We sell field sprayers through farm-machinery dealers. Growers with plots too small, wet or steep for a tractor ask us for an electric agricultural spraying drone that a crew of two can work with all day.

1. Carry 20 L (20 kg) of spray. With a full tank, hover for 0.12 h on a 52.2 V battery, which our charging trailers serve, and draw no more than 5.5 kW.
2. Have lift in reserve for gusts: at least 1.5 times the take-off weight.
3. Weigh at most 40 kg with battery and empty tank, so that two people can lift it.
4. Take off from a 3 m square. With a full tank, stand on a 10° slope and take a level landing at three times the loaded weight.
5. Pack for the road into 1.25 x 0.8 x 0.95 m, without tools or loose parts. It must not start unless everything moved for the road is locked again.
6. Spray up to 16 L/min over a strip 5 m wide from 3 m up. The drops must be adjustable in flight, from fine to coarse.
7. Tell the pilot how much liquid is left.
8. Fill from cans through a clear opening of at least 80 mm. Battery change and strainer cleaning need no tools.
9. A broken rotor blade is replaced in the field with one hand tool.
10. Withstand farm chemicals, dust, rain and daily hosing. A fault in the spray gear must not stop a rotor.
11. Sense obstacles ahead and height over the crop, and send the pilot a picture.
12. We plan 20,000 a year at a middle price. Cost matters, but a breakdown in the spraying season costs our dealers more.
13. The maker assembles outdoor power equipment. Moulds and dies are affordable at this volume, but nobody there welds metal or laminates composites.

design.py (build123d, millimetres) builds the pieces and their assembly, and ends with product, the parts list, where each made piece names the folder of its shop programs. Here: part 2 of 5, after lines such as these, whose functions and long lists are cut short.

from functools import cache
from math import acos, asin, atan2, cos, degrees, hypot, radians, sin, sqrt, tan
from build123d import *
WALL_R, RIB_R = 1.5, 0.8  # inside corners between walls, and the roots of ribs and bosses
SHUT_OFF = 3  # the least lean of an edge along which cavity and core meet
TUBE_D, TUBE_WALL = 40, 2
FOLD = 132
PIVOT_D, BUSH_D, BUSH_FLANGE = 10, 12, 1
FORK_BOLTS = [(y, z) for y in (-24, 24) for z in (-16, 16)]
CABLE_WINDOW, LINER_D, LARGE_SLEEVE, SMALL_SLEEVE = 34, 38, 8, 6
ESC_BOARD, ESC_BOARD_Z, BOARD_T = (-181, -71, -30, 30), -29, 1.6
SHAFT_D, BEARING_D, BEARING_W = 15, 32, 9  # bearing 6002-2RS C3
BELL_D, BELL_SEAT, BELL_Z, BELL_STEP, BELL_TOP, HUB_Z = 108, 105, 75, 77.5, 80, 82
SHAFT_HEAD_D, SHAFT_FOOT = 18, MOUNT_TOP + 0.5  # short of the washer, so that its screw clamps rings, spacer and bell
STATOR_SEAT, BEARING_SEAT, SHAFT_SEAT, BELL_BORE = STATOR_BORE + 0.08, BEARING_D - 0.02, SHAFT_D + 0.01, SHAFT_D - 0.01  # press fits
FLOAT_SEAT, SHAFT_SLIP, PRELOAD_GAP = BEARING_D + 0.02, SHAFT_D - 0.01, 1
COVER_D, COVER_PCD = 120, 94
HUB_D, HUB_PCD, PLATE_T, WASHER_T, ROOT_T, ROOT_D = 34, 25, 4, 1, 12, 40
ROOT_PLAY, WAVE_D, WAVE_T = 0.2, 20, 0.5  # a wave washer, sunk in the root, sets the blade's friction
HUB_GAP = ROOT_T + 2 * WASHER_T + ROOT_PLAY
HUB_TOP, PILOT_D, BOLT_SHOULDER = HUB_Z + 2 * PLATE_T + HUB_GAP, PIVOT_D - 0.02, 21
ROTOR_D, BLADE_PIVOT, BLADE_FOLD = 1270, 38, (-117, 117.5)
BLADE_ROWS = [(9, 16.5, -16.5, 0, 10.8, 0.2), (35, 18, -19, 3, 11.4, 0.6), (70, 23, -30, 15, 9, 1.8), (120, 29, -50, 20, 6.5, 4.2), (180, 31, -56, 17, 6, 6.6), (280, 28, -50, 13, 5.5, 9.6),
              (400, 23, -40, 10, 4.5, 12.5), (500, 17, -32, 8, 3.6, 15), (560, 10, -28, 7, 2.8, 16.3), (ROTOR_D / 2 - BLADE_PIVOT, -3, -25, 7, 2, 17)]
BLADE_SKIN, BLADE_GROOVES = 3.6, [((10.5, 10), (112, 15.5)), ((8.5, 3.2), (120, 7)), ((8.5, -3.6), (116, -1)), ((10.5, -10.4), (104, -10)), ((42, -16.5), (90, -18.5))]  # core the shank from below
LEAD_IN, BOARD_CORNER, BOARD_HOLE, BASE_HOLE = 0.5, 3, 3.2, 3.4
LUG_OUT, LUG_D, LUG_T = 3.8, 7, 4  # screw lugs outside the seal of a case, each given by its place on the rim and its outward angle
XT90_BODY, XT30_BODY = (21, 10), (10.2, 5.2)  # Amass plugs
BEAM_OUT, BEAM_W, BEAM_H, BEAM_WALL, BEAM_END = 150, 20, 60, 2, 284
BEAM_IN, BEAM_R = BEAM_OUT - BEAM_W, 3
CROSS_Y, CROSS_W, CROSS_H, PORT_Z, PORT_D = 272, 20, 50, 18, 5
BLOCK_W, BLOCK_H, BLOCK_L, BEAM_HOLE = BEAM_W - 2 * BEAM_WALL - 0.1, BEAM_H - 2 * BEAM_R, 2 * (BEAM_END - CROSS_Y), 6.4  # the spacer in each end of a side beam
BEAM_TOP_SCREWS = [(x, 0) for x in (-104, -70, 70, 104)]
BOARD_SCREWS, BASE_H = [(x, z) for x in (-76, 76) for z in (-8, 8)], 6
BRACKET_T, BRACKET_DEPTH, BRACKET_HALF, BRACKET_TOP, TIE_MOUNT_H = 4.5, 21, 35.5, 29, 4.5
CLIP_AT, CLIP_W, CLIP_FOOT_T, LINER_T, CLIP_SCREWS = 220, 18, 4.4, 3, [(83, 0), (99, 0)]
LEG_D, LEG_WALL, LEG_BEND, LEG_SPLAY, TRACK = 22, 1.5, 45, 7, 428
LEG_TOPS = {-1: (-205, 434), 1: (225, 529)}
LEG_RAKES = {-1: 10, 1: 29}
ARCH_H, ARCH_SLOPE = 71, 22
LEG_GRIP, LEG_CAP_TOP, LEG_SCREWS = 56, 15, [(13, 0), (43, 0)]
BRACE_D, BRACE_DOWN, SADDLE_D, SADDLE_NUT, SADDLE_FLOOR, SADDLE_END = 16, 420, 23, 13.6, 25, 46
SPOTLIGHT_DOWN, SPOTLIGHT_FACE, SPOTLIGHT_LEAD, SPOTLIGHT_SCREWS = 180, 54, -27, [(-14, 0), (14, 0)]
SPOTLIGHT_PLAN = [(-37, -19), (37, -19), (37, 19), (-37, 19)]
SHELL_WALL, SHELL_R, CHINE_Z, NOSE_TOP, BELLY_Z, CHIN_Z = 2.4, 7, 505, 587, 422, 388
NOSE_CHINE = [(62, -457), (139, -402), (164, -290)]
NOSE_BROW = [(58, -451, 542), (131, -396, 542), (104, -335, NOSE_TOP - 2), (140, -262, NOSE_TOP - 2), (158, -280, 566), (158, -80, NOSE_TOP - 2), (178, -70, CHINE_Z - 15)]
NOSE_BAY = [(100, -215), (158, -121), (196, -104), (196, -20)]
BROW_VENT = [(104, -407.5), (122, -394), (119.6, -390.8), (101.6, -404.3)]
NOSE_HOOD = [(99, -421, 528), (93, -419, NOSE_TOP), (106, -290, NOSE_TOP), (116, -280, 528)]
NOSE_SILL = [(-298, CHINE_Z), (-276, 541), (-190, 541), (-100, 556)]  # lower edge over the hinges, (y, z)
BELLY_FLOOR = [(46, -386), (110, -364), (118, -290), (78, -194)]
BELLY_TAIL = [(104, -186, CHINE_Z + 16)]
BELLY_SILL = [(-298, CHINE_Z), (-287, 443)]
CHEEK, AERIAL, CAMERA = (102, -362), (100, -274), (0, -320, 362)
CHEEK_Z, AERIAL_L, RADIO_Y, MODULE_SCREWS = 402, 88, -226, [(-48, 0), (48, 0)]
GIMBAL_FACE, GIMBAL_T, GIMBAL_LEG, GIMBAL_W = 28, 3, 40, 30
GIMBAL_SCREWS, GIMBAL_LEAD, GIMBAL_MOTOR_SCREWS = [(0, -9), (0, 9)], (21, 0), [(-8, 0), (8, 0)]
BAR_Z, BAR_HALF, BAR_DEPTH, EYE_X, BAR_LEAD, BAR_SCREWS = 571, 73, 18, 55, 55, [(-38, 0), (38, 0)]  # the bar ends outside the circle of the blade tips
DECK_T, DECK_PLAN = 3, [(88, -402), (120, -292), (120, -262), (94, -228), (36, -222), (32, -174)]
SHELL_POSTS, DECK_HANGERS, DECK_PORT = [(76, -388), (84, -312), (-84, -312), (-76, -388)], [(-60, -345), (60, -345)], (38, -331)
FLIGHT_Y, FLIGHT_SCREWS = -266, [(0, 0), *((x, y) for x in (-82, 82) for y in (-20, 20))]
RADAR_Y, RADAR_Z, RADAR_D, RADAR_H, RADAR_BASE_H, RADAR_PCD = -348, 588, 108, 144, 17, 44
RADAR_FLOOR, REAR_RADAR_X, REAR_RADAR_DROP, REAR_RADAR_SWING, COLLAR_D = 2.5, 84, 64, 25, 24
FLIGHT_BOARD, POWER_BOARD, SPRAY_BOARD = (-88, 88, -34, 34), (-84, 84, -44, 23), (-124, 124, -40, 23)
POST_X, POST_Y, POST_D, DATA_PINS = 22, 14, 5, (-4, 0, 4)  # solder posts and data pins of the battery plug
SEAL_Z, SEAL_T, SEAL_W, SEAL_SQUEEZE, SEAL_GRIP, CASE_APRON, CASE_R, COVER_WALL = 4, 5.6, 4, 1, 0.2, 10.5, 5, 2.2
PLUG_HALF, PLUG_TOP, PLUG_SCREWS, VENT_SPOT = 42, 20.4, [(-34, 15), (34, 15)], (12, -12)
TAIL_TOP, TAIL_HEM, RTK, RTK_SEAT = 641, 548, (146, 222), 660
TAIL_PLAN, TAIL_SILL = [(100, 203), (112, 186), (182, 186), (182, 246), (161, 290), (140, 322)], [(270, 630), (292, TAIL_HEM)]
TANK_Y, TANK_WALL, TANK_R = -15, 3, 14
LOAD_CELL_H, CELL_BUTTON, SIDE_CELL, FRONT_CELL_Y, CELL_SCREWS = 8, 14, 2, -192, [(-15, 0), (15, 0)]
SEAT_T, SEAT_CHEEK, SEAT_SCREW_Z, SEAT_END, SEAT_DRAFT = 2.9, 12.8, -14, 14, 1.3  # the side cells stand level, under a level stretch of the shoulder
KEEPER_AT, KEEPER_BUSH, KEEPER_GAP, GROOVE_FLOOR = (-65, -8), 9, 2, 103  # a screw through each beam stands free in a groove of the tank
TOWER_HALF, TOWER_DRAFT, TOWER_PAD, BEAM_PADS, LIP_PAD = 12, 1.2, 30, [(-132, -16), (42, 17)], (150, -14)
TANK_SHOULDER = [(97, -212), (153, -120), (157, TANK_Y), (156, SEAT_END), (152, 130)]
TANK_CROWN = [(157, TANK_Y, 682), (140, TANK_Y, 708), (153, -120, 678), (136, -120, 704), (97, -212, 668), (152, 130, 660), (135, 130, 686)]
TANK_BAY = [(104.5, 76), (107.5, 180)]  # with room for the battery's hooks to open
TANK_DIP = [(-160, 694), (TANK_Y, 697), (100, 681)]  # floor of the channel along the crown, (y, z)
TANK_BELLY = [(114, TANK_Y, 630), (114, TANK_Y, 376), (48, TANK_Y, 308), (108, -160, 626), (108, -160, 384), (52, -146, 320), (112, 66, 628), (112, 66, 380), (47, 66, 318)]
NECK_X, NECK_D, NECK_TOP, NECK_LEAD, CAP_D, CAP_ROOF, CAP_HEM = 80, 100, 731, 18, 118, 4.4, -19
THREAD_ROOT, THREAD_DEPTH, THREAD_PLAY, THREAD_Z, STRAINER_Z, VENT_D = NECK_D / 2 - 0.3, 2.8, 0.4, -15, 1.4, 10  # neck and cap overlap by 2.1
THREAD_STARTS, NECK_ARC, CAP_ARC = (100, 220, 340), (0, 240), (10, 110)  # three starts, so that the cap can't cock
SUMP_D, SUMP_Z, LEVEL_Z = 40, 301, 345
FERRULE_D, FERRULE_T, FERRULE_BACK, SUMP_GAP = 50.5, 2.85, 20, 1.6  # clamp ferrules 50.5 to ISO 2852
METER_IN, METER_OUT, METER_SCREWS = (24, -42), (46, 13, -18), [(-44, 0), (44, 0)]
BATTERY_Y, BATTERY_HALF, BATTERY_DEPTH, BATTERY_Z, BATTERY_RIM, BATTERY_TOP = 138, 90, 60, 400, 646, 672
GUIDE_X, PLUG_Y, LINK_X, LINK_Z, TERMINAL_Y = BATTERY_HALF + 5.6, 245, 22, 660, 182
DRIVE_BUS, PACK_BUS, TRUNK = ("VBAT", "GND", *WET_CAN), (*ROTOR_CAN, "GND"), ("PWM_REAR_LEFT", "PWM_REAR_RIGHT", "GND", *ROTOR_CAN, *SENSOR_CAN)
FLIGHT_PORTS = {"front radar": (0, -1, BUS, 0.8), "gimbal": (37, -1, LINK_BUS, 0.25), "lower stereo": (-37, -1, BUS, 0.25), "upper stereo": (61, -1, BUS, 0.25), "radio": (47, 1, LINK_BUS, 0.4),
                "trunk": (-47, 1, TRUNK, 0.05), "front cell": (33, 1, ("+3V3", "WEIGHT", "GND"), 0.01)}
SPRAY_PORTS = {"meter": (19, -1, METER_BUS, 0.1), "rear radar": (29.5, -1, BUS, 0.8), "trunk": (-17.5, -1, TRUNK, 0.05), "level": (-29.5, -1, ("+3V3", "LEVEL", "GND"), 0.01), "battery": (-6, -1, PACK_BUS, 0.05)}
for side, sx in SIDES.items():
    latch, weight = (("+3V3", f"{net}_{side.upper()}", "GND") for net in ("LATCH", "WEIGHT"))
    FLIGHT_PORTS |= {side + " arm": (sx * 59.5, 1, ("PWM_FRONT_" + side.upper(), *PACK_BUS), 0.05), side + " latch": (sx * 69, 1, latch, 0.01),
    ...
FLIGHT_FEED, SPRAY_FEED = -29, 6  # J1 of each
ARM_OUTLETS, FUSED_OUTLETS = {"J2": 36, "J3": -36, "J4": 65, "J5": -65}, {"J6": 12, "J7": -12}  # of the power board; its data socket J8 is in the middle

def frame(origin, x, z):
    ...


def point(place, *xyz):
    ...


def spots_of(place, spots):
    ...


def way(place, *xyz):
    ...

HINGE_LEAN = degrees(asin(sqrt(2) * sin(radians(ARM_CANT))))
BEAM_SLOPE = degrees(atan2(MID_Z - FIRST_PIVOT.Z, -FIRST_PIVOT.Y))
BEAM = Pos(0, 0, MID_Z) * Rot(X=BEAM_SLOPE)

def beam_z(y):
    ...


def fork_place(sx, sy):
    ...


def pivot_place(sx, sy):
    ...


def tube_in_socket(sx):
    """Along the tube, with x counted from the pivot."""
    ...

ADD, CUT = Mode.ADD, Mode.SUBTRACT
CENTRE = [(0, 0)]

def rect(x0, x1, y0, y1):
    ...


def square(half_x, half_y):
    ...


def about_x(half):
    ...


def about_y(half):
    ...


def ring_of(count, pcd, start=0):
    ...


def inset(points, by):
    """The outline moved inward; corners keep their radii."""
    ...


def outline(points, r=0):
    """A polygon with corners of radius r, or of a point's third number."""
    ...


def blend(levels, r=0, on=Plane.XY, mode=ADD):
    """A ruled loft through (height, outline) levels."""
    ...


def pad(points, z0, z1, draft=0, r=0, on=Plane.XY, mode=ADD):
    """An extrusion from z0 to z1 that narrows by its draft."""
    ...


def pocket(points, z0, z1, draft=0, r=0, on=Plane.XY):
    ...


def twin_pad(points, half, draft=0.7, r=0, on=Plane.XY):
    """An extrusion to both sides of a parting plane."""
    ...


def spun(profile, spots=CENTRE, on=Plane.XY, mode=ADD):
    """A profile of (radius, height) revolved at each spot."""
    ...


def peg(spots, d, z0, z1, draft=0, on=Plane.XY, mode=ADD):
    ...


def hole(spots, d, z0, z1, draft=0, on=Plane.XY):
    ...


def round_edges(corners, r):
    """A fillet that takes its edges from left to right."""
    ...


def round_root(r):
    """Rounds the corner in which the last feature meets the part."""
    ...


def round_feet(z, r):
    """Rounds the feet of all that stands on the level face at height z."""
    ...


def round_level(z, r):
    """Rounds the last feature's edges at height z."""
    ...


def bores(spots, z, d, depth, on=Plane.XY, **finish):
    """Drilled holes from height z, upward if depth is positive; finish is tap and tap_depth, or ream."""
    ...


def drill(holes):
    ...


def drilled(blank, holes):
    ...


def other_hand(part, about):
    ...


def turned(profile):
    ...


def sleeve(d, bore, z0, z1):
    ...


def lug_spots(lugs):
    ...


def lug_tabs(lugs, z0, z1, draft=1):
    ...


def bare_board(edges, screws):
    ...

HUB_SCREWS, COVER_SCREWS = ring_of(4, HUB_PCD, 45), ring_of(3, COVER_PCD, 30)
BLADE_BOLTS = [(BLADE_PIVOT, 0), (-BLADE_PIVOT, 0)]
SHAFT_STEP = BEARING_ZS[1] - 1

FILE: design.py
SHAFT_PROFILE = [(SHAFT_SLIP / 2 - LEAD_IN, SHAFT_FOOT), (SHAFT_SLIP / 2, SHAFT_FOOT + LEAD_IN), (SHAFT_SLIP / 2, SHAFT_STEP - 1), (SHAFT_SEAT / 2, SHAFT_STEP), (SHAFT_SEAT / 2, BELL_TOP), (SHAFT_HEAD_D / 2, BELL_TOP),
                 (SHAFT_HEAD_D / 2, HUB_Z - 0.3), (PILOT_D / 2, HUB_Z - 0.3), (PILOT_D / 2, HUB_TOP - LEAD_IN), (PILOT_D / 2 - LEAD_IN, HUB_TOP)]  # the pilot centres both clamp plates and the spacer
SHAFT_HOLES = bores(CENTRE, SHAFT_FOOT, 5, 17, tap=6, tap_depth=13)


def bearing_ring(seat, land, play):
    low, high, track = BEARING_W / 2 - 2 - play, BEARING_W / 2 + 2 + play, 11 + play
    return turned([(seat / 2, 0), (land / 2, 0), (land / 2, low), (track, low), (track, high), (land / 2, high), (land / 2, BEARING_W), (seat / 2, BEARING_W)])


def make_motor_shaft():
    return drilled(turned([(0, SHAFT_FOOT), *SHAFT_PROFILE, (0, SHAFT_PROFILE[-1][1])]), SHAFT_HOLES)


def make_motor_cover():
    r = COVER_D / 2
    with BuildPart() as cover:
        spun([(HUB_D / 2 + 0.6, BELL_TOP), (r - 4, BELL_TOP, WALL_R), (r - 2, BELL_Z), (r, BELL_Z), (r - 0.02, BELL_Z + 1.5), (r - 2, HUB_Z - 0.2, 2), (HUB_D / 2 + 0.6, HUB_Z - 0.2)])
        hole(ring_of(6, 2 * BLADE_PIVOT), 18, BELL_TOP, HUB_Z)  # two for the blade nuts, four for the cooling air
        hole(COVER_SCREWS, 3.4, BELL_TOP, HUB_Z)
    return cover.part


# ---- Rotor
PLATE_PLAN = square(BLADE_PIVOT + 17, 20)
PLATE_CORNER = 19
PLATE_HOLES = bores(HUB_SCREWS, PLATE_T, 5.3, -7) + bores(BLADE_BOLTS + CENTRE, PLATE_T, 9.8, -9, ream=PIVOT_D)
SPACER_HOLES, SPACER_BORE = bores(HUB_SCREWS, HUB_GAP, 5.3, -17), 10.1


def make_clamp_plate():
    with BuildPart() as plate:
        pad(PLATE_PLAN, 0, PLATE_T, r=PLATE_CORNER)
        drill(PLATE_HOLES)
    return plate.part


def make_hub_spacer():
    return drilled(sleeve(HUB_D, SPACER_BORE, 0, HUB_GAP), SPACER_HOLES)


def aerofoil(x, lead, trail, pitch, thick, rise):
    """A cambered four-digit section with a trailing edge 0.9 thick, which turns oval toward the root."""
    chord, camber, oval = lead - trail, 0.04 * min(1, pitch / 7)**2, min(1, max(0, (100 - x) / 65))
    points = []
    for k in range(-8, 9):
        s = 1 - cos(radians(90 * k / 8))
        half = 5 * (thick - 0.3) * (0.2969 * sqrt(s) - 0.126 * s - 0.3516 * s**2 + 0.2843 * s**3 - 0.1036 * s**4) + 0.45 * s
        half += oval * ((thick - 0.45) * sqrt(s * (1 - s)) + 0.45 * s - half)
        points.append(point(Pos(x, 0, rise) * Rot(X=pitch), 0, lead - s * chord, 4 * camber * chord * s * (1 - s) + (half if k > 0 else -half)))
    skin = Edge.make_spline(points, parameters=list(range(17)))
    nose = skin.param_at_point(points[8])
    return Face(Wire([skin.trim(0, nose), skin.trim(nose, 1), Edge.make_line(points[-1], points[0])]))


@cache
def make_blade_ccw():
    half = ROOT_T / 2
    with BuildPart() as wing:
        loft([aerofoil(*row) for row in BLADE_ROWS])
    with BuildPart() as grooves:
        for (x0, y0), (x1, y1) in BLADE_GROOVES:
            mouth = [(x0, y0 - 1.5), (x1, y1 - 2.2), (x1, y1 + 2.2), (x0, y0 + 1.5)]
            loft([Plane.XY.offset(up - 8) * outline(inset(mouth, up * tan(radians(1))), 1) for up in (0, 24)], ruled=True)
        add(Pos(0, 0, -BLADE_SKIN) * wing.part, mode=Mode.INTERSECT)
    with BuildPart() as blade:
        add(wing.part)
        spun([(0, -half), (ROOT_D / 2 - 0.2, -half, 2.5), (ROOT_D / 2, 0), (ROOT_D / 2 - 0.2, half, 2.5), (0, half)])
        add(grooves.part, mode=CUT)
        hole(ring_of(12, 25.4)[2:-1], 5, -half, half - BLADE_SKIN, 0.6)
        hole(CENTRE, PIVOT_D + 0.2, -half, half)
        hole(CENTRE, WAVE_D + 0.6, half - WAVE_T + ROOT_PLAY, half)
    return blade.part


def make_blade_cw():
    return other_hand(make_blade_ccw(), Plane.XZ)


# ---- Frame
def cross_place(sy):
    return Pos(0, sy * CROSS_Y, beam_z(sy * CROSS_Y))


def folded_tube(sx, sy):
    return pivot_place(sx, sy) * Rot(Z=FOLD) * tube_in_socket(sx)


def clip_place(sx, sy):
    along = way(folded_tube(sx, sy), 1, 0, 0)
    return frame(point(folded_tube(sx, sy), CLIP_AT, 0, 0), (sx, 0, 0), (0, -sx * along.Y, -sx * along.Z))


def guide_place(sx):
    return frame((sx * GUIDE_X, BATTERY_Y, SHELF_Z), (0, sx, 0), (sx, 0, 0))


def side_cell_place(sx):
    return Pos(sx * (BEAM_IN + BEAM_W / 2), SIDE_CELL, beam_z(SIDE_CELL) + BEAM_H / 2 / cos(radians(BEAM_SLOPE)) + SEAT_T)


SHELF_Z = BATTERY_Z - CROSS_W / 2
PORTS = [(0, -PORT_Z), (0, PORT_Z)]
CLIP_FOOT = BEAM_OUT - clip_place(1, -1).position.X
GUIDE_POSTS = [(x, beam_z(BATTERY_Y) - SHELF_Z + y) for x in (-21, 21) for y in (-16, 16)]


def side_beam_holes():
    """The holes pass through both walls, so that one beam serves either side."""
    home = (BEAM * Pos(BEAM_IN, 0)).inverse()

    def across(spots, d):
        return bores([tuple(point(home, *p))[1:] for p in spots], 0, d, BEAM_W + 1, Plane.YZ)

    holes = across([point(guide_place(1), *p) for p in GUIDE_POSTS], SMALL_SLEEVE + 0.1)
    for sy in (-1, 1):
        holes += across([fork_place(1, sy).position], LINER_D) + across([point(fork_place(1, sy), 0, *p) for p in FORK_BOLTS], LARGE_SLEEVE + 0.1)
        holes += across([point(cross_place(sy), 0, *p) for p in PORTS], BEAM_HOLE) + across([point(clip_place(1, sy), 0, *p) for p in CLIP_SCREWS], 3.3)
    return holes + across([point(side_cell_place(1), 0, 0, SEAT_SCREW_Z)], 2.8) + across([point(BEAM, 0, *KEEPER_AT)], KEEPER_BUSH)


def make_side_beam():
    end, shift = BEAM_END / cos(radians(BEAM_SLOPE)), BEAM_H * tan(radians(BEAM_SLOPE))
    with BuildPart() as beam:
        pad(rect(0, BEAM_W, -BEAM_H / 2, BEAM_H / 2), -320, 320, r=BEAM_R, on=Plane.XZ)
        pocket(inset(rect(0, BEAM_W, -BEAM_H / 2, BEAM_H / 2), BEAM_WALL), -320, 320, r=BEAM_R - BEAM_WALL, on=Plane.XZ)
        pad([(-end - shift, -BEAM_H), (end - shift, -BEAM_H), (end + shift, BEAM_H), (shift - end, BEAM_H)], -1, 30, on=Plane.YZ, mode=Mode.INTERSECT)
        drill(side_beam_holes())
    return beam.part


BLOCK_SECTION = about_y(about_x([(BLOCK_W / 2 - LEAD_IN, BLOCK_L / 2), (BLOCK_W / 2, BLOCK_L / 2 - LEAD_IN)]))
BLOCK_HOLES = bores(PORTS, BLOCK_W / 2, BEAM_HOLE, -BLOCK_W - 1, Plane.YZ)


def make_beam_spacer():
    """Fills the side beam's end: it takes the arm's torque from the beam's corners to the two screws, and keeps these from crushing the beam."""
    with BuildPart() as spacer:
        pad(BLOCK_SECTION, -BEAM_H, BEAM_H)
        pad(square(BEAM_W, BLOCK_L), -BLOCK_H / 2, BLOCK_H / 2, on=Plane(Rot(X=BEAM_SLOPE)), mode=Mode.INTERSECT)
        drill(BLOCK_HOLES)
    return spacer.part


CROSS_SECTION = about_y(about_x([(CROSS_W / 2 - 1.5, CROSS_H / 2), (CROSS_W / 2, CROSS_H / 2 - 1.5)]))
CROSS_VOID = about_y(about_x([(2, 13.3), (4.6, 15.5), (4.6, 23), (8, 23), (8, 13), (7, 11.5)]))


def port_holes(half):
    return [h for s in (-1, 1) for h in bores(PORTS, s * half, PORT_D, -s * 24, Plane.YZ, tap=6, tap_depth=20)]


CROSS_HOLES = (port_holes(BEAM_IN) + bores(BEAM_TOP_SCREWS, CROSS_H / 2, 3.3, -15) + bores(BEAM_TOP_SCREWS[1:3], -CROSS_H / 2, 3.3, 15)
               + bores(BOARD_SCREWS, CROSS_W / 2, 2.5, -CROSS_W - 3, Plane.XZ, tap=3, tap_depth=CROSS_W + 1))
SHELF_HOLES = port_holes(GUIDE_X) + bores(METER_SCREWS, CROSS_W / 2, 3.3, -4, Plane.XZ)


def cross_profile(half, holes):
    with BuildPart() as beam:
        pad(CROSS_SECTION, -half, half, on=Plane.YZ)
        pocket(CROSS_VOID, -half, half, on=Plane.YZ)
        hole(PORTS, PORT_D, -half, half, on=Plane.YZ)
        drill(holes)
    return beam.part


def make_cross_beam():
    return cross_profile(BEAM_IN, CROSS_HOLES)


def make_battery_shelf():
    return cross_profile(GUIDE_X, SHELF_HOLES)


CLIP_HOLES = bores(CLIP_SCREWS, CLIP_FOOT, 4.5, 6, Plane.YZ)


def clip_moulding():
    r, half, root = TUBE_D / 2 + LINER_T, CLIP_W / 2, CLIP_SCREWS[0][0] - 7
    strut = [(CLIP_FOOT + 1, root - 24), (-20, -14), (-12, 22), (CLIP_FOOT + 1, root)]
    with BuildPart() as clip:
        twin_pad(strut, half - 1)
        for s in (-1, 1):
            pocket(inset(strut, 3), s * half, s * 1.5, 1)
        twin_pad(rect(CLIP_FOOT, CLIP_FOOT + CLIP_FOOT_T, root - 26, CLIP_SCREWS[1][0] + 6), half, 0.55)
        spun([(0, -half), (r + 3.6, -half), (r + 3.8, 0), (r + 3.6, half), (0, half)])
        spun([(0, -half), (r + 0.1, -half), (r, 0), (r + 0.1, half), (0, half)], mode=CUT)
        pocket([(9.3, -half), (40, -half), (40, half), (9.3, half), (9.5, 0)], -40, 40, on=Plane.XZ)
        round_edges(clip.faces().filter_by(Plane.XY).filter_by_position(Axis.Z, -2, 2).edges(), WALL_R)  # round the web
    return clip.part


def make_arm_clip():
    return drilled(clip_moulding(), CLIP_HOLES)


def make_clip_liner():
    with BuildPart() as liner:
        spun(rect(TUBE_D / 2, TUBE_D / 2 + LINER_T, -CLIP_W / 2, CLIP_W / 2))
        pocket(about_x([(30, 34), (8, 17.2)]), -CLIP_W, CLIP_W)  # lips with a lead-in
    return liner.part


# ---- Landing gear
LOOP = Plane((TRACK / 2, 0, LEG_D / 2), x_dir=(0, 1, 0), z_dir=(cos(radians(LEG_SPLAY)), 0, sin(radians(LEG_SPLAY))))


def flip(v, sx):
    return Vector(sx * v.X, v.Y, v.Z)


def leg_place(sx, sy, down=0):
    """On a leg's axis: x down the leg, z outward."""
    left = LOOP.location * Pos(*LEG_TOPS[sy]) * Rot(Z=sy * LEG_RAKES[sy] - 90) * Pos(down, 0)
    return frame(*(flip(v, sx) for v in (left.position, way(left, 1, 0, 0), way(left, 0, 0, 1))))


def loop_corners():
    halves = []
    for sy, (y, height) in LEG_TOPS.items():
        half_angle = (90 - LEG_RAKES[sy] - ARCH_SLOPE) / 2
        low = LEG_BEND * (1 - sin(radians(ARCH_SLOPE + half_angle)) / sin(radians(half_angle)))
        foot = y + sy * (height - low) * tan(radians(LEG_RAKES[sy]))
        halves.append([(y, height), (foot, low), (foot - sy * (ARCH_H - low) / tan(radians(ARCH_SLOPE)), ARCH_H)])
    return [LOOP.from_local_coords(p) for p in halves[0] + halves[1][::-1]]


def spotlight_place(sx):
    leg = leg_place(sx, -1, SPOTLIGHT_DOWN)
    return frame(leg.position, way(leg, 1, 0, 0), way(leg, 0, -sx, 0))


def saddle_place(sx):
    leg = leg_place(sx, 1, BRACE_DOWN)
    return frame(leg.position, flip(way(leg, 1, 0, 0), 0), (-sx, 0, 0))


BRACE_END = leg_place(1, 1, BRACE_DOWN).position
BRACE = Pos(0, BRACE_END.Y, BRACE_END.Z)
BRACE_HALF = BRACE_END.X - SADDLE_FLOOR
SADDLE_SKEW = Rot(Y=degrees(asin(way(leg_place(1, 1), 1, 0, 0).X)))
REAR_RADAR = BRACE * frame((REAR_RADAR_X, 0, 0), (0, -sin(radians(REAR_RADAR_SWING)), -cos(radians(REAR_RADAR_SWING))), (-1, 0, 0)) * Pos(REAR_RADAR_DROP, 0)
SADDLE_SCREW = frame((-SADDLE_D / 2, 0, SADDLE_END - 9), (0, 1, 0), (-1, 0, 0))
COLLAR_SCREW = frame((-REAR_RADAR_DROP - COLLAR_D / 2, 0, -12), (0, 1, 0), (-1, 0, 0))
BRACE_SCREWS = [saddle_place(1) * SADDLE_SCREW, saddle_place(-1) * SADDLE_SCREW, REAR_RADAR * COLLAR_SCREW]
BRACE_HOLES = [h for p in BRACE_SCREWS for h in bores(CENTRE, -3, 2.8, -5, Plane(BRACE.inverse() * p))]
SADDLE_HOLES, COLLAR_HOLES = (bores(CENTRE, 0, 3.8, -5, Plane(p)) for p in (SADDLE_SCREW, COLLAR_SCREW))


def loop_holes(sx):
    through, near_wall = dict(z=LEG_D / 2, depth=-LEG_D - 1), dict(z=-LEG_D / 2, depth=5)
    return ([h for sy in (-1, 1) for h in bores(LEG_SCREWS, d=5.3, on=Plane(leg_place(sx, sy)), **through)]
            + bores(SPOTLIGHT_SCREWS, d=4.3, on=Plane(spotlight_place(sx)), **through) + bores(CENTRE, d=5.3, on=Plane(saddle_place(sx) * SADDLE_SKEW), **through)
            + bores(SPOTLIGHT_SCREWS, d=SMALL_SLEEVE + 0.1, on=Plane(spotlight_place(sx)), **near_wall) + bores(CENTRE, d=LARGE_SLEEVE + 0.1, on=Plane(saddle_place(sx) * SADDLE_SKEW), **near_wall))


@cache
def make_landing_loop_left():
    with BuildPart() as loop:
        with BuildLine() as path:
            FilletPolyline(*loop_corners(), radius=LEG_BEND)
        with BuildSketch(Plane(leg_place(1, -1) * Plane.YZ.location)):
            Circle(LEG_D / 2)
            Circle(LEG_D / 2 - LEG_WALL, mode=CUT)
        sweep(path=path.wire())
        drill(loop_holes(1))
    return loop.part


def make_landing_loop_right():
    return other_hand(make_landing_loop_left(), Plane.YZ)


def bracket_place(sx, sy):
    return Pos(fork_place(sx, sy).position - Vector(sx * BEAM_W, 0, 0))


def leg_in_bracket(sx, sy):
    return bracket_place(sx, sy).inverse() * leg_place(sx, sy)


def bracket_holes(sx, sy):
    return bores(LEG_SCREWS, 0.5 - LEG_D / 2, 4.2, -19, Plane(leg_in_bracket(sx, sy)), tap=5, tap_depth=16.5)


@cache
def bracket_casting(sx, sy):
    if sx < 0:
        return other_hand(bracket_casting(1, sy), Plane.YZ)
    leg = leg_in_bracket(1, sy)
    axis = Plane(leg * Plane.YZ.location)

    def seen(points, z=0):
        return [tuple(point(leg, x, y, z))[1:] for x, y in points]

    rim = [*about_y([(BRACKET_HALF, -BRACKET_TOP), (BRACKET_HALF, BRACKET_TOP)]), *seen([(LEG_GRIP + 1, -16.5), (LEG_GRIP + 1, 16.5)])]
    with BuildPart() as pan:  # its rim carries the leg's sideways moment up to the bolts
        pad(rim, 0, -BRACKET_DEPTH, 1.2, 5, Plane.YZ)
        pocket(inset(rim, 4), -BRACKET_DEPTH, -BRACKET_T, 1.5, 3, Plane.YZ)
        pocket([(-BRACKET_DEPTH, -62), (-BRACKET_T - 1, -114), (-30, -114), (-30, -62)], -90, 90, on=Plane.XZ)
    with BuildPart() as room:
        pad(seen(rect(3, LEG_GRIP - 4, -12.7, 12.7)), -BRACKET_T, 40, 1.5, 3, Plane.YZ)
        pocket(square(90, 90), -5, 50, on=Plane(leg))
        hole(CENTRE, LEG_D + 6, -20, 80, on=axis)
        hole(seen(LEG_SCREWS, -17), 10, leg.position.X - 19, 40, -1.5, Plane.YZ)
        pocket(seen(rect(LEG_SCREWS[1][0], LEG_GRIP + 4, -3.5, 3.5), -17), leg.position.X - 18, 40, -1.5, on=Plane.YZ)
    with BuildPart() as bracket:
        pad(seen(rect(0, LEG_GRIP, -15.3, 15.3)), 0, 45, 1.2, 3, Plane.YZ)
        pocket(square(90, 90), -0.5, 50, on=Plane(leg))
        hole(CENTRE, LEG_D, -20, 80, on=axis)
        add(pan.part)
        add(room.part, mode=CUT)
        hole(CENTRE, CABLE_WINDOW, 0, -BRACKET_T, -20, Plane.YZ)
        hole([tuple(point(Rot(Z=-HINGE_LEAN), *p))[:2] for p in FORK_BOLTS], 5.3, -BRACKET_T, 0, -3, Plane.YZ)
        for x, _ in LEG_SCREWS:  # cored leads for the drill
            mouth = point(leg, x, 0, -10).X
            hole(seen([(x, 0)], -16), 3, mouth, mouth - 10, 1.5, Plane.YZ)
    return bracket.part


def make_leg_bracket_front_left():
    return drilled(bracket_casting(1, -1), bracket_holes(1, -1))


def make_leg_bracket_front_right():
    return drilled(bracket_casting(-1, -1), bracket_holes(-1, -1))


def make_leg_bracket_rear_left():
    return drilled(bracket_casting(1, 1), bracket_holes(1, 1))


def make_leg_bracket_rear_right():
    return drilled(bracket_casting(-1, 1), bracket_holes(-1, 1))


def make_leg_cap():
    with BuildPart() as cap:
        peg(CENTRE, LEG_D + 6.4, -1, LEG_GRIP + 1, on=Plane.YZ)
        pad(rect(0, LEG_GRIP, -20, 20), 0.5, 20, 2, mode=Mode.INTERSECT)
        peg(LEG_SCREWS, 11.5, 10, LEG_CAP_TOP, 4)
        hole(CENTRE, LEG_D, -1, LEG_GRIP + 1, on=Plane.YZ)
        hole(LEG_SCREWS, 5.3, LEG_CAP_TOP, 9, -3)
    return cap.part


def make_leg_brace():
    with BuildPart() as brace:
        spun(rect(BRACE_D / 2 - LEG_WALL, BRACE_D / 2, -BRACE_HALF, BRACE_HALF), on=Plane.YZ)
        drill(BRACE_HOLES)
    return brace.part

def saddle_moulding():
    with BuildPart() as room:
        peg(CENTRE, BRACE_D + 0.5, SADDLE_END, 12, 0.55)
        pocket(square(20, 20), 0, SADDLE_NUT, on=Plane(SADDLE_SKEW))
        for s in (-1, 1):  # cheeks that keep the nut from turning
            pocket(rect(-2.6, 2.6, s * 4.05, s * 5.7), 11, SADDLE_NUT + 3, 1)
    with BuildPart() as saddle:
        spun([(0, 5), (11.9, 5), (SADDLE_D / 2, SADDLE_END - 14), (SADDLE_D / 2 - 0.15, SADDLE_END), (0, SADDLE_END)])
        add(room.part, mode=CUT)
        hole(CENTRE, LEG_D, -20, 20, on=Plane(SADDLE_SKEW * Plane.YZ.location))
        hole([(point(SADDLE_SKEW, 0, 0, 13).X, 0)], 6, 19, 8, 0.7)
    return saddle.part


def make_brace_saddle():
    return drilled(saddle_moulding(), SADDLE_HOLES)


SPOTLIGHT_HOLES = bores(SPOTLIGHT_SCREWS, LEG_D / 2 - 0.5, 3.3, 16, tap=4, tap_depth=14)


def spotlight_casting():
    with BuildPart() as housing:
        blend([(6, square(23, 11)), (24, square(24, 12)), (30, inset(SPOTLIGHT_PLAN, 1)), (SPOTLIGHT_FACE, SPOTLIGHT_PLAN)], 6)
        blend([(13.5, square(21, 9)), (25.5, square(22, 10)), (31.5, inset(SPOTLIGHT_PLAN, 4.6)), (SPOTLIGHT_FACE - 4, inset(SPOTLIGHT_PLAN, 3.6))], 4, mode=CUT)
        pocket(inset(SPOTLIGHT_PLAN, 2), SPOTLIGHT_FACE, SPOTLIGHT_FACE - 4, 2, 4)
        peg(SPOTLIGHT_SCREWS, 8.5, 13, 22, 3)
        hole(CENTRE, LEG_D, -40, 40, on=Plane.YZ)
        hole([(SPOTLIGHT_LEAD, 0)], 6.5, 34, 22, 3)
    return housing.part


def make_spotlight_housing():
    return drilled(spotlight_casting(), SPOTLIGHT_HOLES)


def make_spotlight_module():
    with BuildPart() as module:
        pad(inset(SPOTLIGHT_PLAN, 2.2), SPOTLIGHT_FACE - 4, SPOTLIGHT_FACE - 1, r=4)
        pad(square(22, 11), SPOTLIGHT_FACE - 9, SPOTLIGHT_FACE - 4)
    return module.part


def make_spotlight_lenses():
    with BuildPart() as lenses:
        top = SPOTLIGHT_FACE
        spun([(0, top - 1), (4.3, top - 1), (4.3, top + 2, 2.5), (0, top + 2)], [(12 * k, y) for k in range(-2, 3) for y in (-6.5, 6.5)])
        for web in (rect(-24, 24, 6, 7), rect(-24, 24, -7, -6), square(0.5, 6.5)):
            pad(web, top - 1, top - 0.4)
    return lenses.part


# ---- Nose
@cache
def faceted(half, r, wall=0):
    """A symmetric body with flat facets through its corners and edges of radius r; with a wall, the room inside it."""
    with BuildPart() as core:
        Box(3000, 3000, 3000)
        for facet in ConvexPolyhedron(about_y(list(half)), mode=Mode.PRIVATE).faces():
            split(bisect_by=Plane(facet.center(), z_dir=facet.normal_at()).offset(-r), keep=Keep.BOTTOM)
    return core.part.solid().offset_3d([], r - wall, kind=Kind.ARC)


def upper_body(wall):
    with BuildPart() as body:
        add(faceted(tuple([(x + 2.5, y - 2.5, CHINE_Z - 15) for x, y in NOSE_CHINE] + NOSE_BROW), SHELL_R, wall))
        add(faceted(tuple(NOSE_HOOD), SHELL_R, wall))
        if not wall:
            round_root(WALL_R)
    return body.part


BAR_LEAN = atan2(NOSE_HOOD[1][1] - NOSE_HOOD[0][1], NOSE_HOOD[1][2] - NOSE_HOOD[0][2])
BAR = frame((0, NOSE_HOOD[1][1] - (NOSE_TOP - BAR_Z) * tan(BAR_LEAN), BAR_Z), (1, 0, 0), (0, -cos(BAR_LEAN), sin(BAR_LEAN)))
BAR_HOLES = bores(BAR_SCREWS, 0, 3.4, -4, Plane(BAR)) + bores([(BAR_LEAD, 0)], 0, 12, -4, Plane(BAR))


def upper_moulding():
    with BuildPart() as vents:  # in the brow and beside the radar
        pad(BROW_VENT, 530, NOSE_TOP, r=1.5)
        for y in range(-368, -325, 7):
            pad(rect(64, 88, y, y + 3), NOSE_TOP - 8, NOSE_TOP + 1, r=1)
        mirror(about=Plane.YZ)
    with BuildPart() as shell:
        add(upper_body(0))
        add(upper_body(SHELL_WALL), mode=CUT)
        pocket([(-500, CHINE_Z), *NOSE_SILL, (0, NOSE_SILL[-1][1]), (0, 400), (-500, 400)], -200, 200, on=Plane.YZ)
        pocket(about_y(NOSE_BAY), 620, 480, 1, 10)  # round the tank
        hole([(0, RADAR_Y)], RADAR_D + 2, NOSE_TOP - 8, NOSE_TOP + 1, -1)
        hole(SHELL_POSTS, 3.9, NOSE_TOP - 8, NOSE_TOP + 1)
        add(vents.part, mode=CUT)
    return shell.part


def make_upper_shell():
    return drilled(upper_moulding(), BAR_HOLES)


def stepped(levels, wall):
    """A pod under the belly; its step is rounded where the wall's corner is an inside one."""
    with BuildPart() as pod:
        blend(levels, 9 - wall)
        round_level(levels[2 if wall else 1][0], WALL_R)
    return pod.part


def lower_body(wall):
    with BuildPart() as body:
        add(faceted(tuple([(x - 0.3, y + 0.3, CHINE_Z - 8) for x, y in NOSE_CHINE] + [(x + 0.6, y - 0.6, CHINE_Z + 16) for x, y in NOSE_CHINE] + BELLY_TAIL + [(x, y, BELLY_Z) for x, y in BELLY_FLOOR]), SHELL_R, wall))
        add(stepped([(CHIN_Z + wall, inset(rect(-33, 33, -346, -292), wall)), (CHIN_Z + 14 + wall / 2, inset(rect(-34, 34, -349, -288), wall)), (CHIN_Z + 18 + wall / 2, inset(rect(-37, 37, -354, -284), wall)),
                     (BELLY_Z + 12, inset(rect(-39, 39, -356, -270), wall))], wall))
        round_root(WALL_R + wall)
        for s in (-1, 1):  # stepped cheeks over the lower stereo cameras
            cheek = inset(rect(s * CHEEK[0] - 24, s * CHEEK[0] + 24, CHEEK[1] - 22, CHEEK[1] + 26), wall)
            add(stepped([(CHEEK_Z + wall, inset(cheek, 7)), (CHEEK_Z + 12 + wall / 2, inset(cheek, 5)), (CHEEK_Z + 16 + wall / 2, inset(cheek, 1.5)), (485 + wall, cheek)], wall))
            if not wall:
                round_root(WALL_R)
        if wall:
            round_edges([e for floor in body.faces().filter_by(Plane.XY).sort_by(Axis.Z)[:3] for e in floor.edges()], WALL_R)
    return body.part


DECK_Z, HANGER_Z = beam_z(-CROSS_Y) + CROSS_H / 2, beam_z(-CROSS_Y) - CROSS_H / 2
HANGERS = DECK_HANGERS + [(x, -CROSS_Y) for x, _ in BEAM_TOP_SCREWS[1:3]]
RADIO, LOWER_STEREO, GIMBAL = Pos(0, RADIO_Y, BELLY_Z + 10), Pos(0, CHEEK[1], BELLY_Z + 14), Pos(*CAMERA)


def make_lower_shell():
    with BuildPart() as shell:
        add(lower_body(0))
        add(lower_body(SHELL_WALL), mode=CUT)
        pocket([(-500, CHINE_Z), *BELLY_SILL, (0, BELLY_SILL[-1][1]), (0, 600), (-500, 600)], -200, 200, on=Plane.YZ)
        peg(HANGERS, 12.6, HANGER_Z, BELLY_Z + 1, -1)
        round_root(RIB_R)
        hole(HANGERS, 8.6, HANGER_Z - 3, BELLY_Z, -1)
        hole(HANGERS, 4.6, HANGER_Z - 3, HANGER_Z)
        for place in (RADIO, LOWER_STEREO):
            peg(spots_of(place, MODULE_SCREWS), 6, place.position.Z, BELLY_Z + 1, -1)
            round_root(RIB_R)
            hole(spots_of(place, MODULE_SCREWS), 2.4, place.position.Z, BELLY_Z + 2, 0.5)
        peg(spots_of(GIMBAL, GIMBAL_SCREWS), 6, CHIN_Z + 9, CHIN_Z + 1, -1)
        round_root(RIB_R)
        hole(spots_of(GIMBAL, GIMBAL_SCREWS), 2.4, CHIN_Z, CHIN_Z + 7.5, 0.5)
        hole(spots_of(GIMBAL, [GIMBAL_LEAD]), 9, CHIN_Z, CHIN_Z + 3)
        hole(about_y([CHEEK]), 14.4, CHEEK_Z, CHEEK_Z + 3)
        hole(about_y([AERIAL]), 6.4, BELLY_Z, BELLY_Z + 3)
    return shell.part


SEAT_Z = side_cell_place(1).position.Z + LOAD_CELL_H - (SIDE_CELL - CELL_BUTTON / 2 - TANK_Y) * tan(radians(SEAT_DRAFT))


def seat_z(y):
    """The underside of the tank's shoulder."""
    return SEAT_Z + abs(min(y, SEAT_END) - TANK_Y) * tan(radians(SEAT_DRAFT)) + max(0, y - SEAT_END) * tan(radians(BEAM_SLOPE))


FRONT_CELL = Pos(0, FRONT_CELL_Y, seat_z(FRONT_CELL_Y + CELL_BUTTON / 2) - LOAD_CELL_H) * Rot(Z=180)
FLIGHT, FRONT_RADAR = Pos(0, FLIGHT_Y, DECK_Z + 11.2 + BASE_H), Pos(0, RADAR_Y, RADAR_Z)
RADAR_SCREWS = ring_of(4, RADAR_PCD, 45)


def make_nose_deck():
    z, floor, roof, seat = DECK_Z, DECK_Z + DECK_T, NOSE_TOP - SHELL_WALL, FRONT_CELL.position.Z
    tower = rect(-26, 26, FRONT_CELL_Y - TOWER_HALF, FRONT_CELL_Y + TOWER_HALF)
    with BuildPart() as deck:
        pad(about_y(DECK_PLAN), z, z + 11, 1.5, 6)
        pocket(inset(about_y(DECK_PLAN), 2.6), z + 11, floor, 1.5, 4)
        for x in (-12, 12):  # ribs from the radar to the load cell
            pad(rect(x - 1.3, x + 1.3, -400, FRONT_CELL_Y - 10), floor, z + 10.5, 1.5)
        for x, front, back in about_y([(63, -400, -226.5), (79, -345, -237), (97, -345, -250)]):  # ribs beside the screws
            pad(rect(x - 1.3, x + 1.3, front, back), floor, z + 10.5, 1.5)
        pad(rect(-103, 103, -346.3, -343.7), floor, z + 10, 1.5)
        pad(tower, floor, seat, TOWER_DRAFT, 4)
        peg(spots_of(FRONT_RADAR, RADAR_SCREWS), 12.4, RADAR_Z, floor, -1)
        peg(SHELL_POSTS, 9, roof, floor, -1)
        peg(spots_of(FLIGHT, FLIGHT_SCREWS), 6, FLIGHT.position.Z - BASE_H, floor, -1)
        peg(DECK_HANGERS, 11.6, z + 11, floor, -1)
        round_edges(deck.edges().filter_by_position(Axis.Z, floor - 0.01, floor + 0.01), WALL_R)
        peg(DECK_HANGERS, 10, HANGER_Z, z, -1)
        round_feet(z, WALL_R)
        pocket(inset(tower, 2.8), z, seat - 4.4, TOWER_DRAFT, 2)
        round_level(seat - 4.4, WALL_R)
        peg(spots_of(FRONT_CELL, CELL_SCREWS), 6.4, seat - 4, seat - 10, 1)
        round_root(RIB_R)
        hole(spots_of(FRONT_CELL, CELL_SCREWS), 2.4, seat, seat - 10, 0.5)
        hole(spots_of(FRONT_RADAR, RADAR_SCREWS), 8, RADAR_Z - 3, z, -1)
        hole(spots_of(FRONT_RADAR, RADAR_SCREWS), 4.4, RADAR_Z - 3, RADAR_Z)
        hole(SHELL_POSTS, 5.4, roof - 12, z, -1)
        hole(SHELL_POSTS, 2.9, roof, roof - 12, 0.5)
        hole(spots_of(FLIGHT, FLIGHT_SCREWS), 2.4, FLIGHT.position.Z - BASE_H, floor - 1, 0.5)
        hole(DECK_HANGERS, 6, HANGER_Z + 15, z + 11, -1)
        hole(DECK_HANGERS, 3.5, HANGER_Z, HANGER_Z + 15, 0.5)
        hole(spots_of(cross_place(-1), BEAM_TOP_SCREWS), 4.6, z, floor)
        hole(about_y([DECK_PORT]), 22, z, floor)
    return deck.part


def make_camera_bar():
    with BuildPart() as bar:
        blend([(0, square(BAR_HALF, 13)), (BAR_DEPTH - 3, square(BAR_HALF - 0.5, 12.5)), (BAR_DEPTH, square(BAR_HALF - 2, 11))], 10)
        pocket(square(BAR_HALF - 2.2, 10.8), 0, BAR_DEPTH - 2.4, 2, 8)
        round_level(BAR_DEPTH - 2.4, WALL_R)
        hole(about_y([(EYE_X, 0)]), 14.4, BAR_DEPTH - 2.4, BAR_DEPTH, -25)
        hole(BAR_SCREWS, 3.4, BAR_DEPTH - 3, BAR_DEPTH)
    return bar.part


def make_upper_stereo_camera():
    with BuildPart() as camera:
        pad(square(BAR_HALF - 4, 9.8), 0, BAR_DEPTH - 2.4, r=8)
        round_level(BAR_DEPTH - 2.4, WALL_R)
        spun([(0, 10), (7, 10), (7, BAR_DEPTH - 0.5, 1.5), (0, BAR_DEPTH - 0.5)], about_y([(EYE_X, 0)]))
        hole(BAR_SCREWS, 3, 0, BAR_DEPTH)
    return camera.part


def make_lower_stereo_camera():
    with BuildPart() as camera:
        pad(square(CHEEK[0] + 9, 8), 0, 3, r=4)
        pad(square(38, 7.5), 3, 11, r=2)
        spun([(0, 9), (7, 9), (7, CHEEK_Z - LOWER_STEREO.position.Z - 2, 2), (0, CHEEK_Z - LOWER_STEREO.position.Z - 2)], about_y([(CHEEK[0], 0)]))
        hole(MODULE_SCREWS, 3.2, 0, 3)
    return camera.part


def make_radio_module():
    with BuildPart() as radio:
        pad(square(54, 8), 0, 3, r=4)
        pad(square(40, 21), 0, 13, r=3)
        hole(MODULE_SCREWS, 3.2, 0, 3)
    return radio.part


def make_radio_aerial():
    return turned([(0, 8), (3, 8), (3, 0), (6, 0), (6, -12), (4.5, -16), (3.5, -AERIAL_L, 3), (0, -AERIAL_L)])


GIMBAL_TOP = CHIN_Z - CAMERA[2]
GIMBAL_HOLES = (bores(GIMBAL_SCREWS, GIMBAL_TOP, 3.2, -4) + bores([GIMBAL_LEAD], GIMBAL_TOP, 9, -4) + bores(GIMBAL_MOTOR_SCREWS, GIMBAL_FACE + GIMBAL_T, 3.2, -4, Plane.YZ))


def make_gimbal_bracket():
    x, z = GIMBAL_FACE + GIMBAL_T, GIMBAL_TOP
    with BuildPart() as bracket:
        pad([(x, z), (x - GIMBAL_LEG, z), (x - GIMBAL_LEG, z - GIMBAL_T), (GIMBAL_FACE, z - GIMBAL_T), (GIMBAL_FACE, z - GIMBAL_LEG), (x, z - GIMBAL_LEG)], -GIMBAL_W / 2, GIMBAL_W / 2, on=Plane.XZ)
        drill(GIMBAL_HOLES)
    return bracket.part


def make_gimbal_motor():
    with BuildPart() as motor:
        spun([(0, GIMBAL_FACE), (13, GIMBAL_FACE), (13, 15), (4.03, 15), (4.03, 24), (0, 24)], on=Plane.YZ)
        hole(GIMBAL_MOTOR_SCREWS, 3, GIMBAL_FACE, GIMBAL_FACE - 7, on=Plane.YZ)
    return motor.part


def make_pilot_camera():
    with BuildPart() as camera:
        spun([(0, -15), (16, -15, 6), (16, 14.9, 3), (4, 14.9), (4, 23.9), (0, 23.9)], on=Plane.YZ)
        spun([(0, 10), (9, 10), (8.5, 21), (6.5, 21), (6, 19.5), (0, 20.5)], on=Plane.XZ)
    return camera.part


# ---- Radars and tail
def make_radar_base():
    r, h = RADAR_D / 2, RADAR_BASE_H
    with BuildPart() as base:
        spun([(7, 0), (r - 1, 0, 3), (r, h), (r - 2.05, h), (r - 2.25, h + 5), (r - 3.8, h + 5), (r - 4.6, RADAR_FLOOR, 1.5), (7.2, RADAR_FLOOR)])
        hole(RADAR_SCREWS, 4.4, 0, RADAR_FLOOR, -4)
    return base.part


def make_radar_dome():
    r, h = RADAR_D / 2, RADAR_H
    return turned([(r - 2, RADAR_BASE_H), (r, RADAR_BASE_H), (r - 2.6, h, 6), (0, h), (0, h - 2), (r - 4.6, h - 2, 4)])


def make_radar_module():
    with BuildPart() as radar:
        spun([(0, RADAR_FLOOR), (40, RADAR_FLOOR), (40, 26), (14, 26), (14, 34), (0, 34)])
        pad(square(42, 9), 34, RADAR_H - 12, r=3)
        hole(RADAR_SCREWS, 4, RADAR_FLOOR, RADAR_FLOOR + 9)
    return radar.part


def radar_bracket_moulding():
    with BuildPart() as bracket:
        peg([(-REAR_RADAR_DROP, 0)], COLLAR_D + 0.2, 0, -22, 0.6)
        peg(CENTRE, 68.4, 0, -38, 3.3)
        pad(about_x([(-28, 19), (-REAR_RADAR_DROP, 10)]), 0, -4, 2)
        pad(rect(-REAR_RADAR_DROP, -31, -1.8, 1.8), -3, -19, 1)
        round_root(RIB_R)
        spun([(0, 0), (46, 0), (45.8, -3), (34.1, -3, WALL_R), (33.6, -6), (0, -6)])
        spun([(0, 0), (8, 0), (8, -3), (29.4, -3, WALL_R), (29.8, -38), (0, -38)], mode=CUT)
        hole([(-REAR_RADAR_DROP, 0)], BRACE_D + 0.05, -22, 0, -0.55)
        hole(RADAR_SCREWS, 4.4, 0, -3)
    return bracket.part


def make_radar_bracket():
    return drilled(radar_bracket_moulding(), COLLAR_HOLES)


POWER = cross_place(1) * frame((0, -CROSS_W / 2 - BASE_H, 0), (1, 0, 0), (0, -1, 0))
SPRAY = cross_place(1) * frame((0, CROSS_W / 2 + BASE_H, 0), (-1, 0, 0), (0, 1, 0))
TAIL_SCREWS = [(x, CROSS_Y) for x, _ in BEAM_TOP_SCREWS[::3]]
TAIL_SEAT = beam_z(CROSS_Y) + CROSS_H / 2


def tail_body(wall):
    plan = about_y(TAIL_PLAN)
    with BuildPart() as body:
        blend([(TAIL_HEM - 5, inset(plan, wall)), (TAIL_TOP - 2 - wall / 2, inset(plan, wall + 2.5)), (TAIL_TOP - wall, inset(plan, wall / 2 + 4.5))], 8)
        spun([(0, TAIL_TOP - 6), (28 - wall, TAIL_TOP - 6), (19.5 - wall * 0.7, RTK_SEAT - wall, wall / 2), (0, RTK_SEAT - wall)], about_y([RTK]))
        round_root(WALL_R + wall)
    return body.part


def make_tail_cover():
    with BuildPart() as cover:
        add(tail_body(0))
        add(tail_body(SHELL_WALL), mode=CUT)
        pocket([(150, 500), (150, TAIL_SILL[0][1]), *TAIL_SILL, (350, TAIL_HEM), (350, 500)], -200, 200, on=Plane.YZ)
        peg(TAIL_SCREWS, 13, TAIL_SEAT, TAIL_TOP - 1, -1.5)
        round_root(RIB_R)
        hole(TAIL_SCREWS, 8.8, TAIL_SEAT + 3, TAIL_TOP, -1.5)
        hole(about_y([RTK]), 10.4, RTK_SEAT - 3, RTK_SEAT)
        hole(TAIL_SCREWS, 4.6, TAIL_SEAT, TAIL_SEAT + 3)
        pocket(rect(-PLUG_HALF - 1, PLUG_HALF + 1, PLUG_Y - 10.5, PLUG_Y + 10.5), TAIL_TOP - 3, TAIL_TOP, r=2)
    return cover.part


def make_satellite_antenna():
    return turned([(0, -9), (5, -9), (5, 0), (17.5, 0), (16, 23, 4), (0, 23)])


def make_flight_board():
    return bare_board(FLIGHT_BOARD, FLIGHT_SCREWS)


def make_power_board():
    return drilled(bare_board(POWER_BOARD, BOARD_SCREWS), bores(about_y([(POST_X, POST_Y)]), 0, POST_D, BOARD_T) + bores([(x, POST_Y) for x in DATA_PINS], 0, 1, BOARD_T))


def make_spray_board():
    pegs = [(sx * SPRAY_PORTS["left atomizer"][0] + s * 2.35, SPRAY_BOARD[2] + 6.7) for sx in (-1, 1) for s in (-1, 1)]  # Molex Micro-Fit 43650-0400
    return drilled(bare_board(SPRAY_BOARD, BOARD_SCREWS), bores(pegs, 0, 3, BOARD_T))


# ---- Sealed cases of the boards
def cable_size(nets, amps):
    return 5 if amps > 4 else 4.8 if amps > 1 else {2: 3.5, 3: 3.5, 4: 3.9, 7: 4.7}[len(nets)]


def case_plan(edges, aprons):
    _, half, y0, y1 = edges
    return rect(-half - SEAL_W - 1, half + SEAL_W + 1, y0 - CASE_APRON, y1 + (CASE_APRON if aprons > 1 else SEAL_W + 1))


def case_of(place, plan, screws, seal_t, top, lugs, ports, plugs):
    """lugs: their x along the lower and the upper edge, and their y along the sides; ports and plugs: what passes the seals."""
    half, rim, hand = max(p[0] for p in plan), {s: s * max(s * p[1] for p in plan) for s in (-1, 1)}, way(place, 1, 0, 0).X
    return dict(place=place, plan=plan, screws=screws, seal_t=seal_t, top=top, rim=rim, seat=SEAL_Z + seal_t - SEAL_SQUEEZE,
                lugs=[(sx * x, rim[s], 90 * s) for s, xs in zip(rim, lugs) for x in xs for sx in (-1, 1)] + [(sx * half, y, 90 - 90 * sx) for y in lugs[2] for sx in (-1, 1)],
                cables=[(hand * x, rim[edge], cable_size(nets, amps)) for x, edge, nets, amps in ports], plugs=[(hand * x, rim[edge], body) for x, edge, body in plugs])


FLIGHT_PLAN = about_y([(71, FLIGHT_BOARD[2] - CASE_APRON), (77, FLIGHT_BOARD[2] - SEAL_W - 1), (FLIGHT_BOARD[1] + SEAL_W + 1, FLIGHT_BOARD[2] - SEAL_W - 1), case_plan(FLIGHT_BOARD, 2)[2]])  # clears the bonnet's posts
CASES = {"Flight": case_of(FLIGHT, FLIGHT_PLAN, FLIGHT_SCREWS, SEAL_T, 19, ([48], [40, 84], [-28]), FLIGHT_PORTS.values(), [(FLIGHT_FEED, 1, XT30_BODY)]),
         "Power": case_of(POWER, case_plan(POWER_BOARD, 1), BOARD_SCREWS, 10.2, 26, ([21.3, 50.5], [56, 80], []), [(0, -1, PACK_BUS, 0)],
                          [*((x, -1, XT90_BODY) for x in ARM_OUTLETS.values()), *((x, -1, XT30_BODY) for x in FUSED_OUTLETS.values()), (0, 1, (2 * PLUG_HALF, PLUG_TOP - BOARD_T))]),
         "Spray": case_of(SPRAY, case_plan(SPRAY_BOARD, 1), BOARD_SCREWS, SEAL_T, 17, ([35.5, 88], [40, 118], [-43]), SPRAY_PORTS.values(), [(SPRAY_FEED, -1, XT30_BODY)])}
BASE_RIM = SEAL_Z - SEAL_T + SEAL_SQUEEZE


def case_base(name):
    """Its posts stop the cover when the seals are squeezed by 12 to 18 %."""
    c = CASES[name]
    with BuildPart() as base:
        pad(c["plan"], BASE_RIM, -BASE_H, 1, CASE_R)
        lug_tabs(c["lugs"], BASE_RIM, -BASE_H)
        pocket(inset(c["plan"], 3), BASE_RIM, COVER_WALL - BASE_H, 1, CASE_R - 3)
        round_level(COVER_WALL - BASE_H, WALL_R)
        peg(lug_spots(c["lugs"]), LUG_D, BASE_RIM, c["seat"], 1)
        hole(lug_spots(c["lugs"]), 2.4, c["seat"], COVER_WALL - BASE_H, 0.5)
        peg(c["screws"], 7, 0, COVER_WALL - BASE_H, -1)
        round_feet(COVER_WALL - BASE_H, RIB_R)
        hole(c["screws"], BASE_HOLE, 0, -BASE_H, -0.6)
    return base.part


def plug_arch(more=0):
    """Where the power cover's seal passes over the battery plug, as (x, height)."""
    return about_y([(PLUG_HALF + 6.5 + more, SEAL_Z), (PLUG_HALF + 2.2 + more, PLUG_TOP + 2.4 + more)])


def case_cover(name):
    c = CASES[name]
    roof = c["top"] - COVER_WALL
    with BuildPart() as cover:
        pad(c["plan"], c["seat"], c["top"], 1, CASE_R)
        lug_tabs(c["lugs"], c["seat"], c["seat"] + LUG_T)
        pocket(inset(c["plan"], 2.8), c["seat"], roof, 1, CASE_R - 2.8)
        round_level(roof, WALL_R)
        hole(lug_spots(c["lugs"]), BOARD_HOLE, c["seat"], c["seat"] + LUG_T, -0.6)
        if name == "Power":  # carries the battery plug
            pocket(plug_arch(), 3.6 - c["rim"][1], -40, on=Plane.XZ)
            peg(PLUG_SCREWS, 9, PLUG_TOP, roof, -1)
            hole(PLUG_SCREWS, 4.3, PLUG_TOP, c["top"], -0.6)
        if name == "Flight":  # for the barometer
            hole([VENT_SPOT], 4, roof, c["top"], -1)
    return cover.part


def case_seal(name, up):
    """The cover's seal (up = 1) or the base's (-1), each with half of every lead's hole."""
    c = CASES[name]
    back = SEAL_Z + (c["seal_t"] if up > 0 else -SEAL_T)
    with BuildPart() as seal:
        pad(c["plan"], SEAL_Z, back, 0.6, CASE_R)
        pocket(inset(c["plan"], SEAL_W), SEAL_Z, back, -0.6, CASE_R - SEAL_W)
        if name == "Power" and up > 0:
            blend([(z, rect(-x, x, c["rim"][1] - 3.5 + z / 80, c["rim"][1] - 0.1 - z / 80)) for x, z in plug_arch(0.5)[:2]])
        add([Solid.make_cylinder((d - SEAL_GRIP) / 2, 2 * SEAL_W + 2, Plane((x, y + SEAL_W + 1, SEAL_Z), (1, 0, 0), (0, -1, 0))) for x, y, d in c["cables"]], mode=CUT)
        for x, y, (wide, high) in c["plugs"]:
            half = (wide - SEAL_GRIP) / 2
            pocket(rect(x - half, x + half, y - SEAL_W - 1, y + SEAL_W + 1), SEAL_Z, BOARD_T + high / 2 + up * (high - SEAL_GRIP) / 2, 0.6)
    return seal.part


# ---- Tank
def filler_helix(section, z, arc):
    """A section of (radius, height) swept along each start of the filler's thread, over an arc."""
    radius, (low, high) = section[0][0], (z + NECK_LEAD * angle / 360 for angle in arc)
    with BuildPart() as rib:
        sweep(Plane.XZ * outline([(r, low + up) for r, up in section]), path=Edge.make_helix(NECK_LEAD, high - low, radius, (0, 0, low)), is_frenet=True)
    return [Rot(Z=start + arc[0]) * rib.part for start in THREAD_STARTS]


def thread_section(root, crest):
    return [(root, -1.5), (crest, -0.6), (crest, 0.6), (root, 1.5)]


def keeper_groove(sx, wall):
    _, y, z = point(BEAM, 0, *KEEPER_AT)
    half = 3 + KEEPER_GAP
    section = inset([(sx * x, z + up) for x, up in about_x([(GROOVE_FLOOR + 30, half + 3), (GROOVE_FLOOR, half - 0.3)])], -wall)
    with BuildPart() as groove:
        pad(section, -y - 20 - wall, 190, -1, on=Plane.XZ)
        fillet(groove.edges(), 2.5 + wall)
    return groove.part


def tank_dip(wall):
    with BuildPart() as dip:
        blend([(-y, inset(about_y([(8, z), (44, z + 30)]), -wall)) for y, z in TANK_DIP], 8 + wall, Plane.XZ)
    return dip.part


@cache
def tank_body(wall, top=NECK_TOP):
    shoulder = [(x, y, seat_z(y)) for x, y in TANK_SHOULDER]
    with BuildPart() as body:
        add(faceted(tuple(TANK_CROWN + shoulder), TANK_R, wall))
        pocket(inset(about_y(TANK_BAY), -wall), 560, 720, r=8 + wall)  # bay of the battery
        fillet(body.edges(Select.NEW), 8 - wall)
        add(tank_dip(wall), mode=CUT)
        add(faceted(tuple(TANK_BELLY), TANK_R, wall))
        fillet(body.edges(Select.NEW), 5 + wall)
        peg([(NECK_X, TANK_Y)], NECK_D - 2 * wall, 690, top)
        fillet(body.edges(Select.NEW), 2.5 + wall)
        spun([(0, SUMP_Z + wall), (SUMP_D / 2 - wall, SUMP_Z + wall, 4.5 - wall), (SUMP_D / 2 - wall, 330), (0, 330)], [(0, TANK_Y)])
        fillet(body.edges(Select.NEW), 1 + wall)
        for sx in (-1, 1):
            add(keeper_groove(sx, wall), mode=CUT)
            fillet(body.edges(Select.NEW), 3.6 - wall)
    return body.part


NECK = Pos(NECK_X, TANK_Y, NECK_TOP)
LEVEL = frame((0, TANK_BELLY[-1][1], LEVEL_Z), (1, 0, 0), (0, 1, 0))
TANK_HOLES = bores([(0, TANK_Y)], SUMP_Z, 26, 6) + bores(CENTRE, 0, 16, -6, Plane(LEVEL)) + bores(CENTRE, 0, NECK_D - 2 * TANK_WALL + 0.2, -30, Plane(NECK))


def neck_thread():
    return [NECK * rib for rib in filler_helix(thread_section(THREAD_ROOT, THREAD_ROOT + THREAD_DEPTH), THREAD_Z, NECK_ARC)]


def ferrule_t(r):
    return FERRULE_T + (FERRULE_D / 2 - r) * tan(radians(FERRULE_BACK))


def sump_ferrule():
    r = SUMP_D / 2 - 1
    return Pos(0, TANK_Y, SUMP_Z) * turned([(r - 4, 0), (FERRULE_D / 2, 0), (FERRULE_D / 2, FERRULE_T), (r, ferrule_t(r))])


def make_tank():
    with BuildPart() as tank:
        add(tank_body(0))
        add(tank_body(TANK_WALL), mode=CUT)
        add([*neck_thread(), sump_ferrule()])
        drill(TANK_HOLES)
    return tank.part


CAP_BORE, CAP_CREST, CAP_THREAD_Z = THREAD_ROOT + THREAD_DEPTH + THREAD_PLAY, NECK_D / 2 + THREAD_PLAY, THREAD_Z - 1.9


def cap_slots():
    # The mould reaches the thread through these, outside the gasket's seat
    high = 28
    section = [(CAP_BORE + 0.15, 0), (CAP_CREST + 0.05, 0), (CAP_CREST - high * tan(radians(SHUT_OFF)), high), (CAP_BORE + 0.45, high)]
    with BuildPart() as slot:
        add(filler_helix(section, CAP_THREAD_Z, (CAP_ARC[0] - 3, CAP_ARC[1] + 3))[0])
        for s, angle in zip((1, -1), CAP_ARC):  # leaning ends
            end = Rot(Z=THREAD_STARTS[0] + angle + s * 0.1) * Pos(0, 0, CAP_THREAD_Z + NECK_LEAD * angle / 360)
            split(bisect_by=Plane(end * Rot(X=s * (SHUT_OFF - 90))))
    return [Rot(Z=start - THREAD_STARTS[0]) * slot.part for start in THREAD_STARTS]
